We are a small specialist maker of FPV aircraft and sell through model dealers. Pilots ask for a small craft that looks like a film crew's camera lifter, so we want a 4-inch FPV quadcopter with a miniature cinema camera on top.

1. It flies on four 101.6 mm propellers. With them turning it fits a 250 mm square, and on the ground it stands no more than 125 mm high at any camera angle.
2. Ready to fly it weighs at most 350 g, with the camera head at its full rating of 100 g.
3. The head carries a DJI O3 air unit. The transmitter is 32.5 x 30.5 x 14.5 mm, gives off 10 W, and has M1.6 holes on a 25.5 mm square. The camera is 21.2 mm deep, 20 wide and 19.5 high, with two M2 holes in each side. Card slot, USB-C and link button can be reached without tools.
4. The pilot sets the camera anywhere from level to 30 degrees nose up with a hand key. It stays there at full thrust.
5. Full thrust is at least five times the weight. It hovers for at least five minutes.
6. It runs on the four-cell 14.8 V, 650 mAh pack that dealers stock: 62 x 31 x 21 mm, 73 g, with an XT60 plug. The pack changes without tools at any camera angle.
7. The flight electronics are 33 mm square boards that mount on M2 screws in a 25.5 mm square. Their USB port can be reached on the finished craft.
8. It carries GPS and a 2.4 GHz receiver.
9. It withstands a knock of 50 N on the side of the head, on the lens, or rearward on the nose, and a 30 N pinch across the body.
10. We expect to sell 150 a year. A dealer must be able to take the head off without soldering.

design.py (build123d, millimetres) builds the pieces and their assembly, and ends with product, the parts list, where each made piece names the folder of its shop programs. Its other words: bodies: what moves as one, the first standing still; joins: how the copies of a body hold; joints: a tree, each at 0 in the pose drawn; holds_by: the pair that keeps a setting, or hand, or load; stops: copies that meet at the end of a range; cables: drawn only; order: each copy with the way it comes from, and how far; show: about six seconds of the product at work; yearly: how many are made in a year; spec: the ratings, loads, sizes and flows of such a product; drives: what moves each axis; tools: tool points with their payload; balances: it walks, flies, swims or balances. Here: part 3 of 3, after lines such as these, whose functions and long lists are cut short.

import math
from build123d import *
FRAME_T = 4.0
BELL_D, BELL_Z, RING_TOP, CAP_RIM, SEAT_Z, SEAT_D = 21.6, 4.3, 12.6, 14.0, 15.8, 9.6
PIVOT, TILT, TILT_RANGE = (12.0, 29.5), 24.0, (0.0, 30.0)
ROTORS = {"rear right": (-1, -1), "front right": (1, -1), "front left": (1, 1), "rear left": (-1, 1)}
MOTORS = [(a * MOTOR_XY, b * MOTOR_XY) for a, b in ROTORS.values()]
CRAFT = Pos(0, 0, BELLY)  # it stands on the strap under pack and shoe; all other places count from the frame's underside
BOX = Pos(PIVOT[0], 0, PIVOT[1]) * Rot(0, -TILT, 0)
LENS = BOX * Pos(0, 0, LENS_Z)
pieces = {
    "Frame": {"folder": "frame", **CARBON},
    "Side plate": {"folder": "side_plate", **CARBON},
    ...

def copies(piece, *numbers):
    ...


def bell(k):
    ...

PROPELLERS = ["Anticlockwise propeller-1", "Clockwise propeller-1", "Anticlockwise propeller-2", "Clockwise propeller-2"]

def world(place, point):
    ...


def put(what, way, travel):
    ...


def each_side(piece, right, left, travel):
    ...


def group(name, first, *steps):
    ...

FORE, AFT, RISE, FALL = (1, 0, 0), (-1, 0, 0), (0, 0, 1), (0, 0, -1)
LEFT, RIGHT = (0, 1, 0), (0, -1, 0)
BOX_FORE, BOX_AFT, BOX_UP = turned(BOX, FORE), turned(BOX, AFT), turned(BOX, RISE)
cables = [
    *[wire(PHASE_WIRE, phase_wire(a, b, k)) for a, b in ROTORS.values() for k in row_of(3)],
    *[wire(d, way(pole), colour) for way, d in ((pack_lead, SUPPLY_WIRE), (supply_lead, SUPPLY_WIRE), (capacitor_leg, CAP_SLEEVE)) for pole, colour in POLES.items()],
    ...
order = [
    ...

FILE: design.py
    # The camera stays on its coax: it goes in through the open rear and out through the front wall, and the lid follows with the transmitter
    group("box", ["Camera box-1"],
          *each_side("Insert", [7], [8], 8),
          put(["@lens"], BOX_FORE, 15),
          *each_side("Barrel screw", [1], [2], 8),
          put(["HD camera-1"], BOX_AFT, 70),
          *each_side("Lens screw", [1, 2], [3, 4], 8),
          put(["@lid"], BOX_UP, 40),
          *each_side("Cover screw", [1, 2], [3, 4], 10)),
    put(["@box"], BOX_UP, 25),
    *each_side("Pivot screw", [1], [2], 10),
    *[group(f"lock {k}", [f"Lock screw-{k}"], put([f"Spring washer-{k}"], way, 10), put([f"Lock washer-{k}"], way, 10)) for k, way in ((1, LEFT), (2, RIGHT))],
    put(["@lock 1"], RIGHT, 12),
    put(["@lock 2"], LEFT, 12),
    put(["Video plug-2"], BOX_AFT, 4),  # at the box's open rear; pulled again, it frees the box
    put(PROPELLERS, RISE, 15),
    put(copies("Propeller nut", 1, 2, 3, 4), RISE, 10),
    put(["Pack shoe-1"], AFT, 65),
    put(["Battery pack-1"], AFT, 65),
    put(["Pack plug-1"], AFT, 10),
]

SPIN = {name: 1 if k % 2 == 0 else -1 for k, name in enumerate(ROTORS)}  # "props out": 1 is anticlockwise, seen from above


def spun(turns):
    return {f"{name} rotor": way * 360 * turns for name, way in SPIN.items()}


product = {
    "name": "4-inch FPV quadcopter",
    "yearly": 150,
    "pieces": pieces,
    "bodies": {
        "frame": ["Frame-1"],
        **{f"{name} rotor": [*bell(k), PROPELLERS[k], f"Propeller nut-{k + 1}"] for k, name in enumerate(ROTORS)},
        "camera box": ["Camera box-1", "Box cover-1", "Lens barrel-1", "Lens hood-1", "Video transmitter-1", "HD camera-1", "Video plug-2", *copies("Video antenna", 1, 2),
                       *copies("Pivot screw", 1, 2), *copies("Barrel screw", 1, 2), *copies("Lens screw", 1, 2, 3, 4), *copies("Cover screw", 1, 2, 3, 4),
                       *copies("Small screw", 1, 2, 3, 4), *copies("Insert", 7, 8, 9, 10)],
    },
    "joins": [
        # The inserts are knurled, and melted in
        *[[insert, host, "press"] for host, numbers in (("Nose cradle-1", (1, 2)), ("Tail-1", (3, 4, 5, 6)), ("Camera box-1", (7, 8)), ("Lens barrel-1", (9, 10)))
          for insert in copies("Insert", *numbers)],
        *[[socket, "Flight controller-1", "solder"] for socket in ("Harness socket-1", "Video socket-1", "USB socket-1", *copies("Serial socket", 1, 2))],
        # Tapes and pad stick by their own backing; receiver and GPS sit on double-sided tape
        *[[tape, "Frame-1", "glue"] for tape in (*copies("Wire tape", 1, 2, 3, 4), "Pack pad-1")],
        ["Receiver-1", "Nose-1", "glue"], ["GPS board-1", "Tail-1", "glue"], ["Capacitor-1", "Nose cradle-1", "glue"],
        *[[antenna, "Box cover-1", "glue"] for antenna in copies("Video antenna", 1, 2)],
        # Plugs hold by their sprung contacts and ribs, and pull out by hand
        *[[plug, socket, "press"] for plug, socket in (("Pack plug-1", "Power plug-1"), ("Harness plug-1", "Drive board-1"), ("Harness plug-2", "Harness socket-1"),
                                                     ("Video plug-1", "Video socket-1"), ("Video plug-2", "Video transmitter-1"),
                                                     ("Serial plug-1", "Serial socket-1"), ("Serial plug-2", "Serial socket-2"))],
        ["Lead tie-1", "Pack guard-1", "tie"],
        # The strap closes by hook and loop; opened, it lets the pack drop out at any tilt of the box
        *[["Pack strap-1", held, "tie"] for held in ("Frame-1", "Battery pack-1")],
        ["Pack shoe-1", "Pack strap-1", "glue"],  # on the strap's inner end, so that it stays with the craft
    ],
    "joints": [
        *[{"name": f"{name} rotor", "type": "hinge", "on": "frame", "moves": f"{name} rotor", "at": world(CRAFT, (x, y, FRAME_T + SEAT_Z)), "axis": RISE}
          for name, (x, y) in zip(ROTORS, MOTORS)],
        # Set with the lock and pivot screws slack. At 0.08 N m a lock screw gives 200 N: the quadrant springs across its play to the side plate, and bears 10 MPa
        # under the standoff's head. Together they hold 3 N m, against 0.1 at full thrust; the spring washers follow the nylon as it settles.
        {"name": "box tilt", "type": "hinge", "on": "frame", "moves": "camera box", "at": world(CRAFT * BOX, (0, 0, 0)), "axis": RIGHT,
         "range": [tilt - TILT for tilt in TILT_RANGE], "holds_by": ["Lock standoff-1", "Camera box-1"]},
    ],
    "stops": [{"joint": "box tilt", "at": tilt - TILT, "between": ["Camera box-1", "Lock screw-1"]} for tilt in TILT_RANGE],
    # 3000 rpm/V gives 0.0032 N m/A: 0.025 N m at 8 A, 0.046 at the cap of 14.5 A; that is 30,500 rpm and 5.6 N standing, 33,000 rpm in fast flight
    "drives": [{"joint": f"{name} rotor", "by": [f"Stator core-{k + 1}", f"Flux ring-{k + 1}"], "rated": 0.025, "peak": 0.046, "speed": 33000 * 6, "brake": False}
               for k, name in enumerate(ROTORS)],
    "tools": [{"on": "Camera box-1", "at": world(CRAFT * LENS, (0, 0, 0)), "payload_kg": 0.1}],
    "balances": True,  # it flies
    "cables": cables,
    "order": order,
    "show": [
        {"move": {**spun(2), "box tilt": TILT_RANGE[0] - TILT}, "seconds": 1.5},
        {"move": {**spun(7), "box tilt": TILT_RANGE[1] - TILT}, "seconds": 2, "steady": True},
        {"move": {**spun(15), "box tilt": 0}, "seconds": 2.5, "steady": True},
    ],
    "spec": {"grams": 294, "volts": 14.8, "mates": [["Frame-1", "holes 25.5"]],
             "loads": [*[{"on": f"Motor base-{k + 1}", "newtons": 6, "way": RISE} for k in range(4)],  # full thrust
                       {"joint": "box tilt", "newtons": 50}, {"on": "Camera box-1", "newtons": 50, "way": LEFT},  # a hand or a knock
                       {"on": "Nose-1", "newtons": 50, "way": AFT},
                       {"on": "Right cover-1", "newtons": 30, "way": LEFT}, {"on": "Left cover-1", "newtons": 30, "way": RIGHT}]},  # a pinch
}
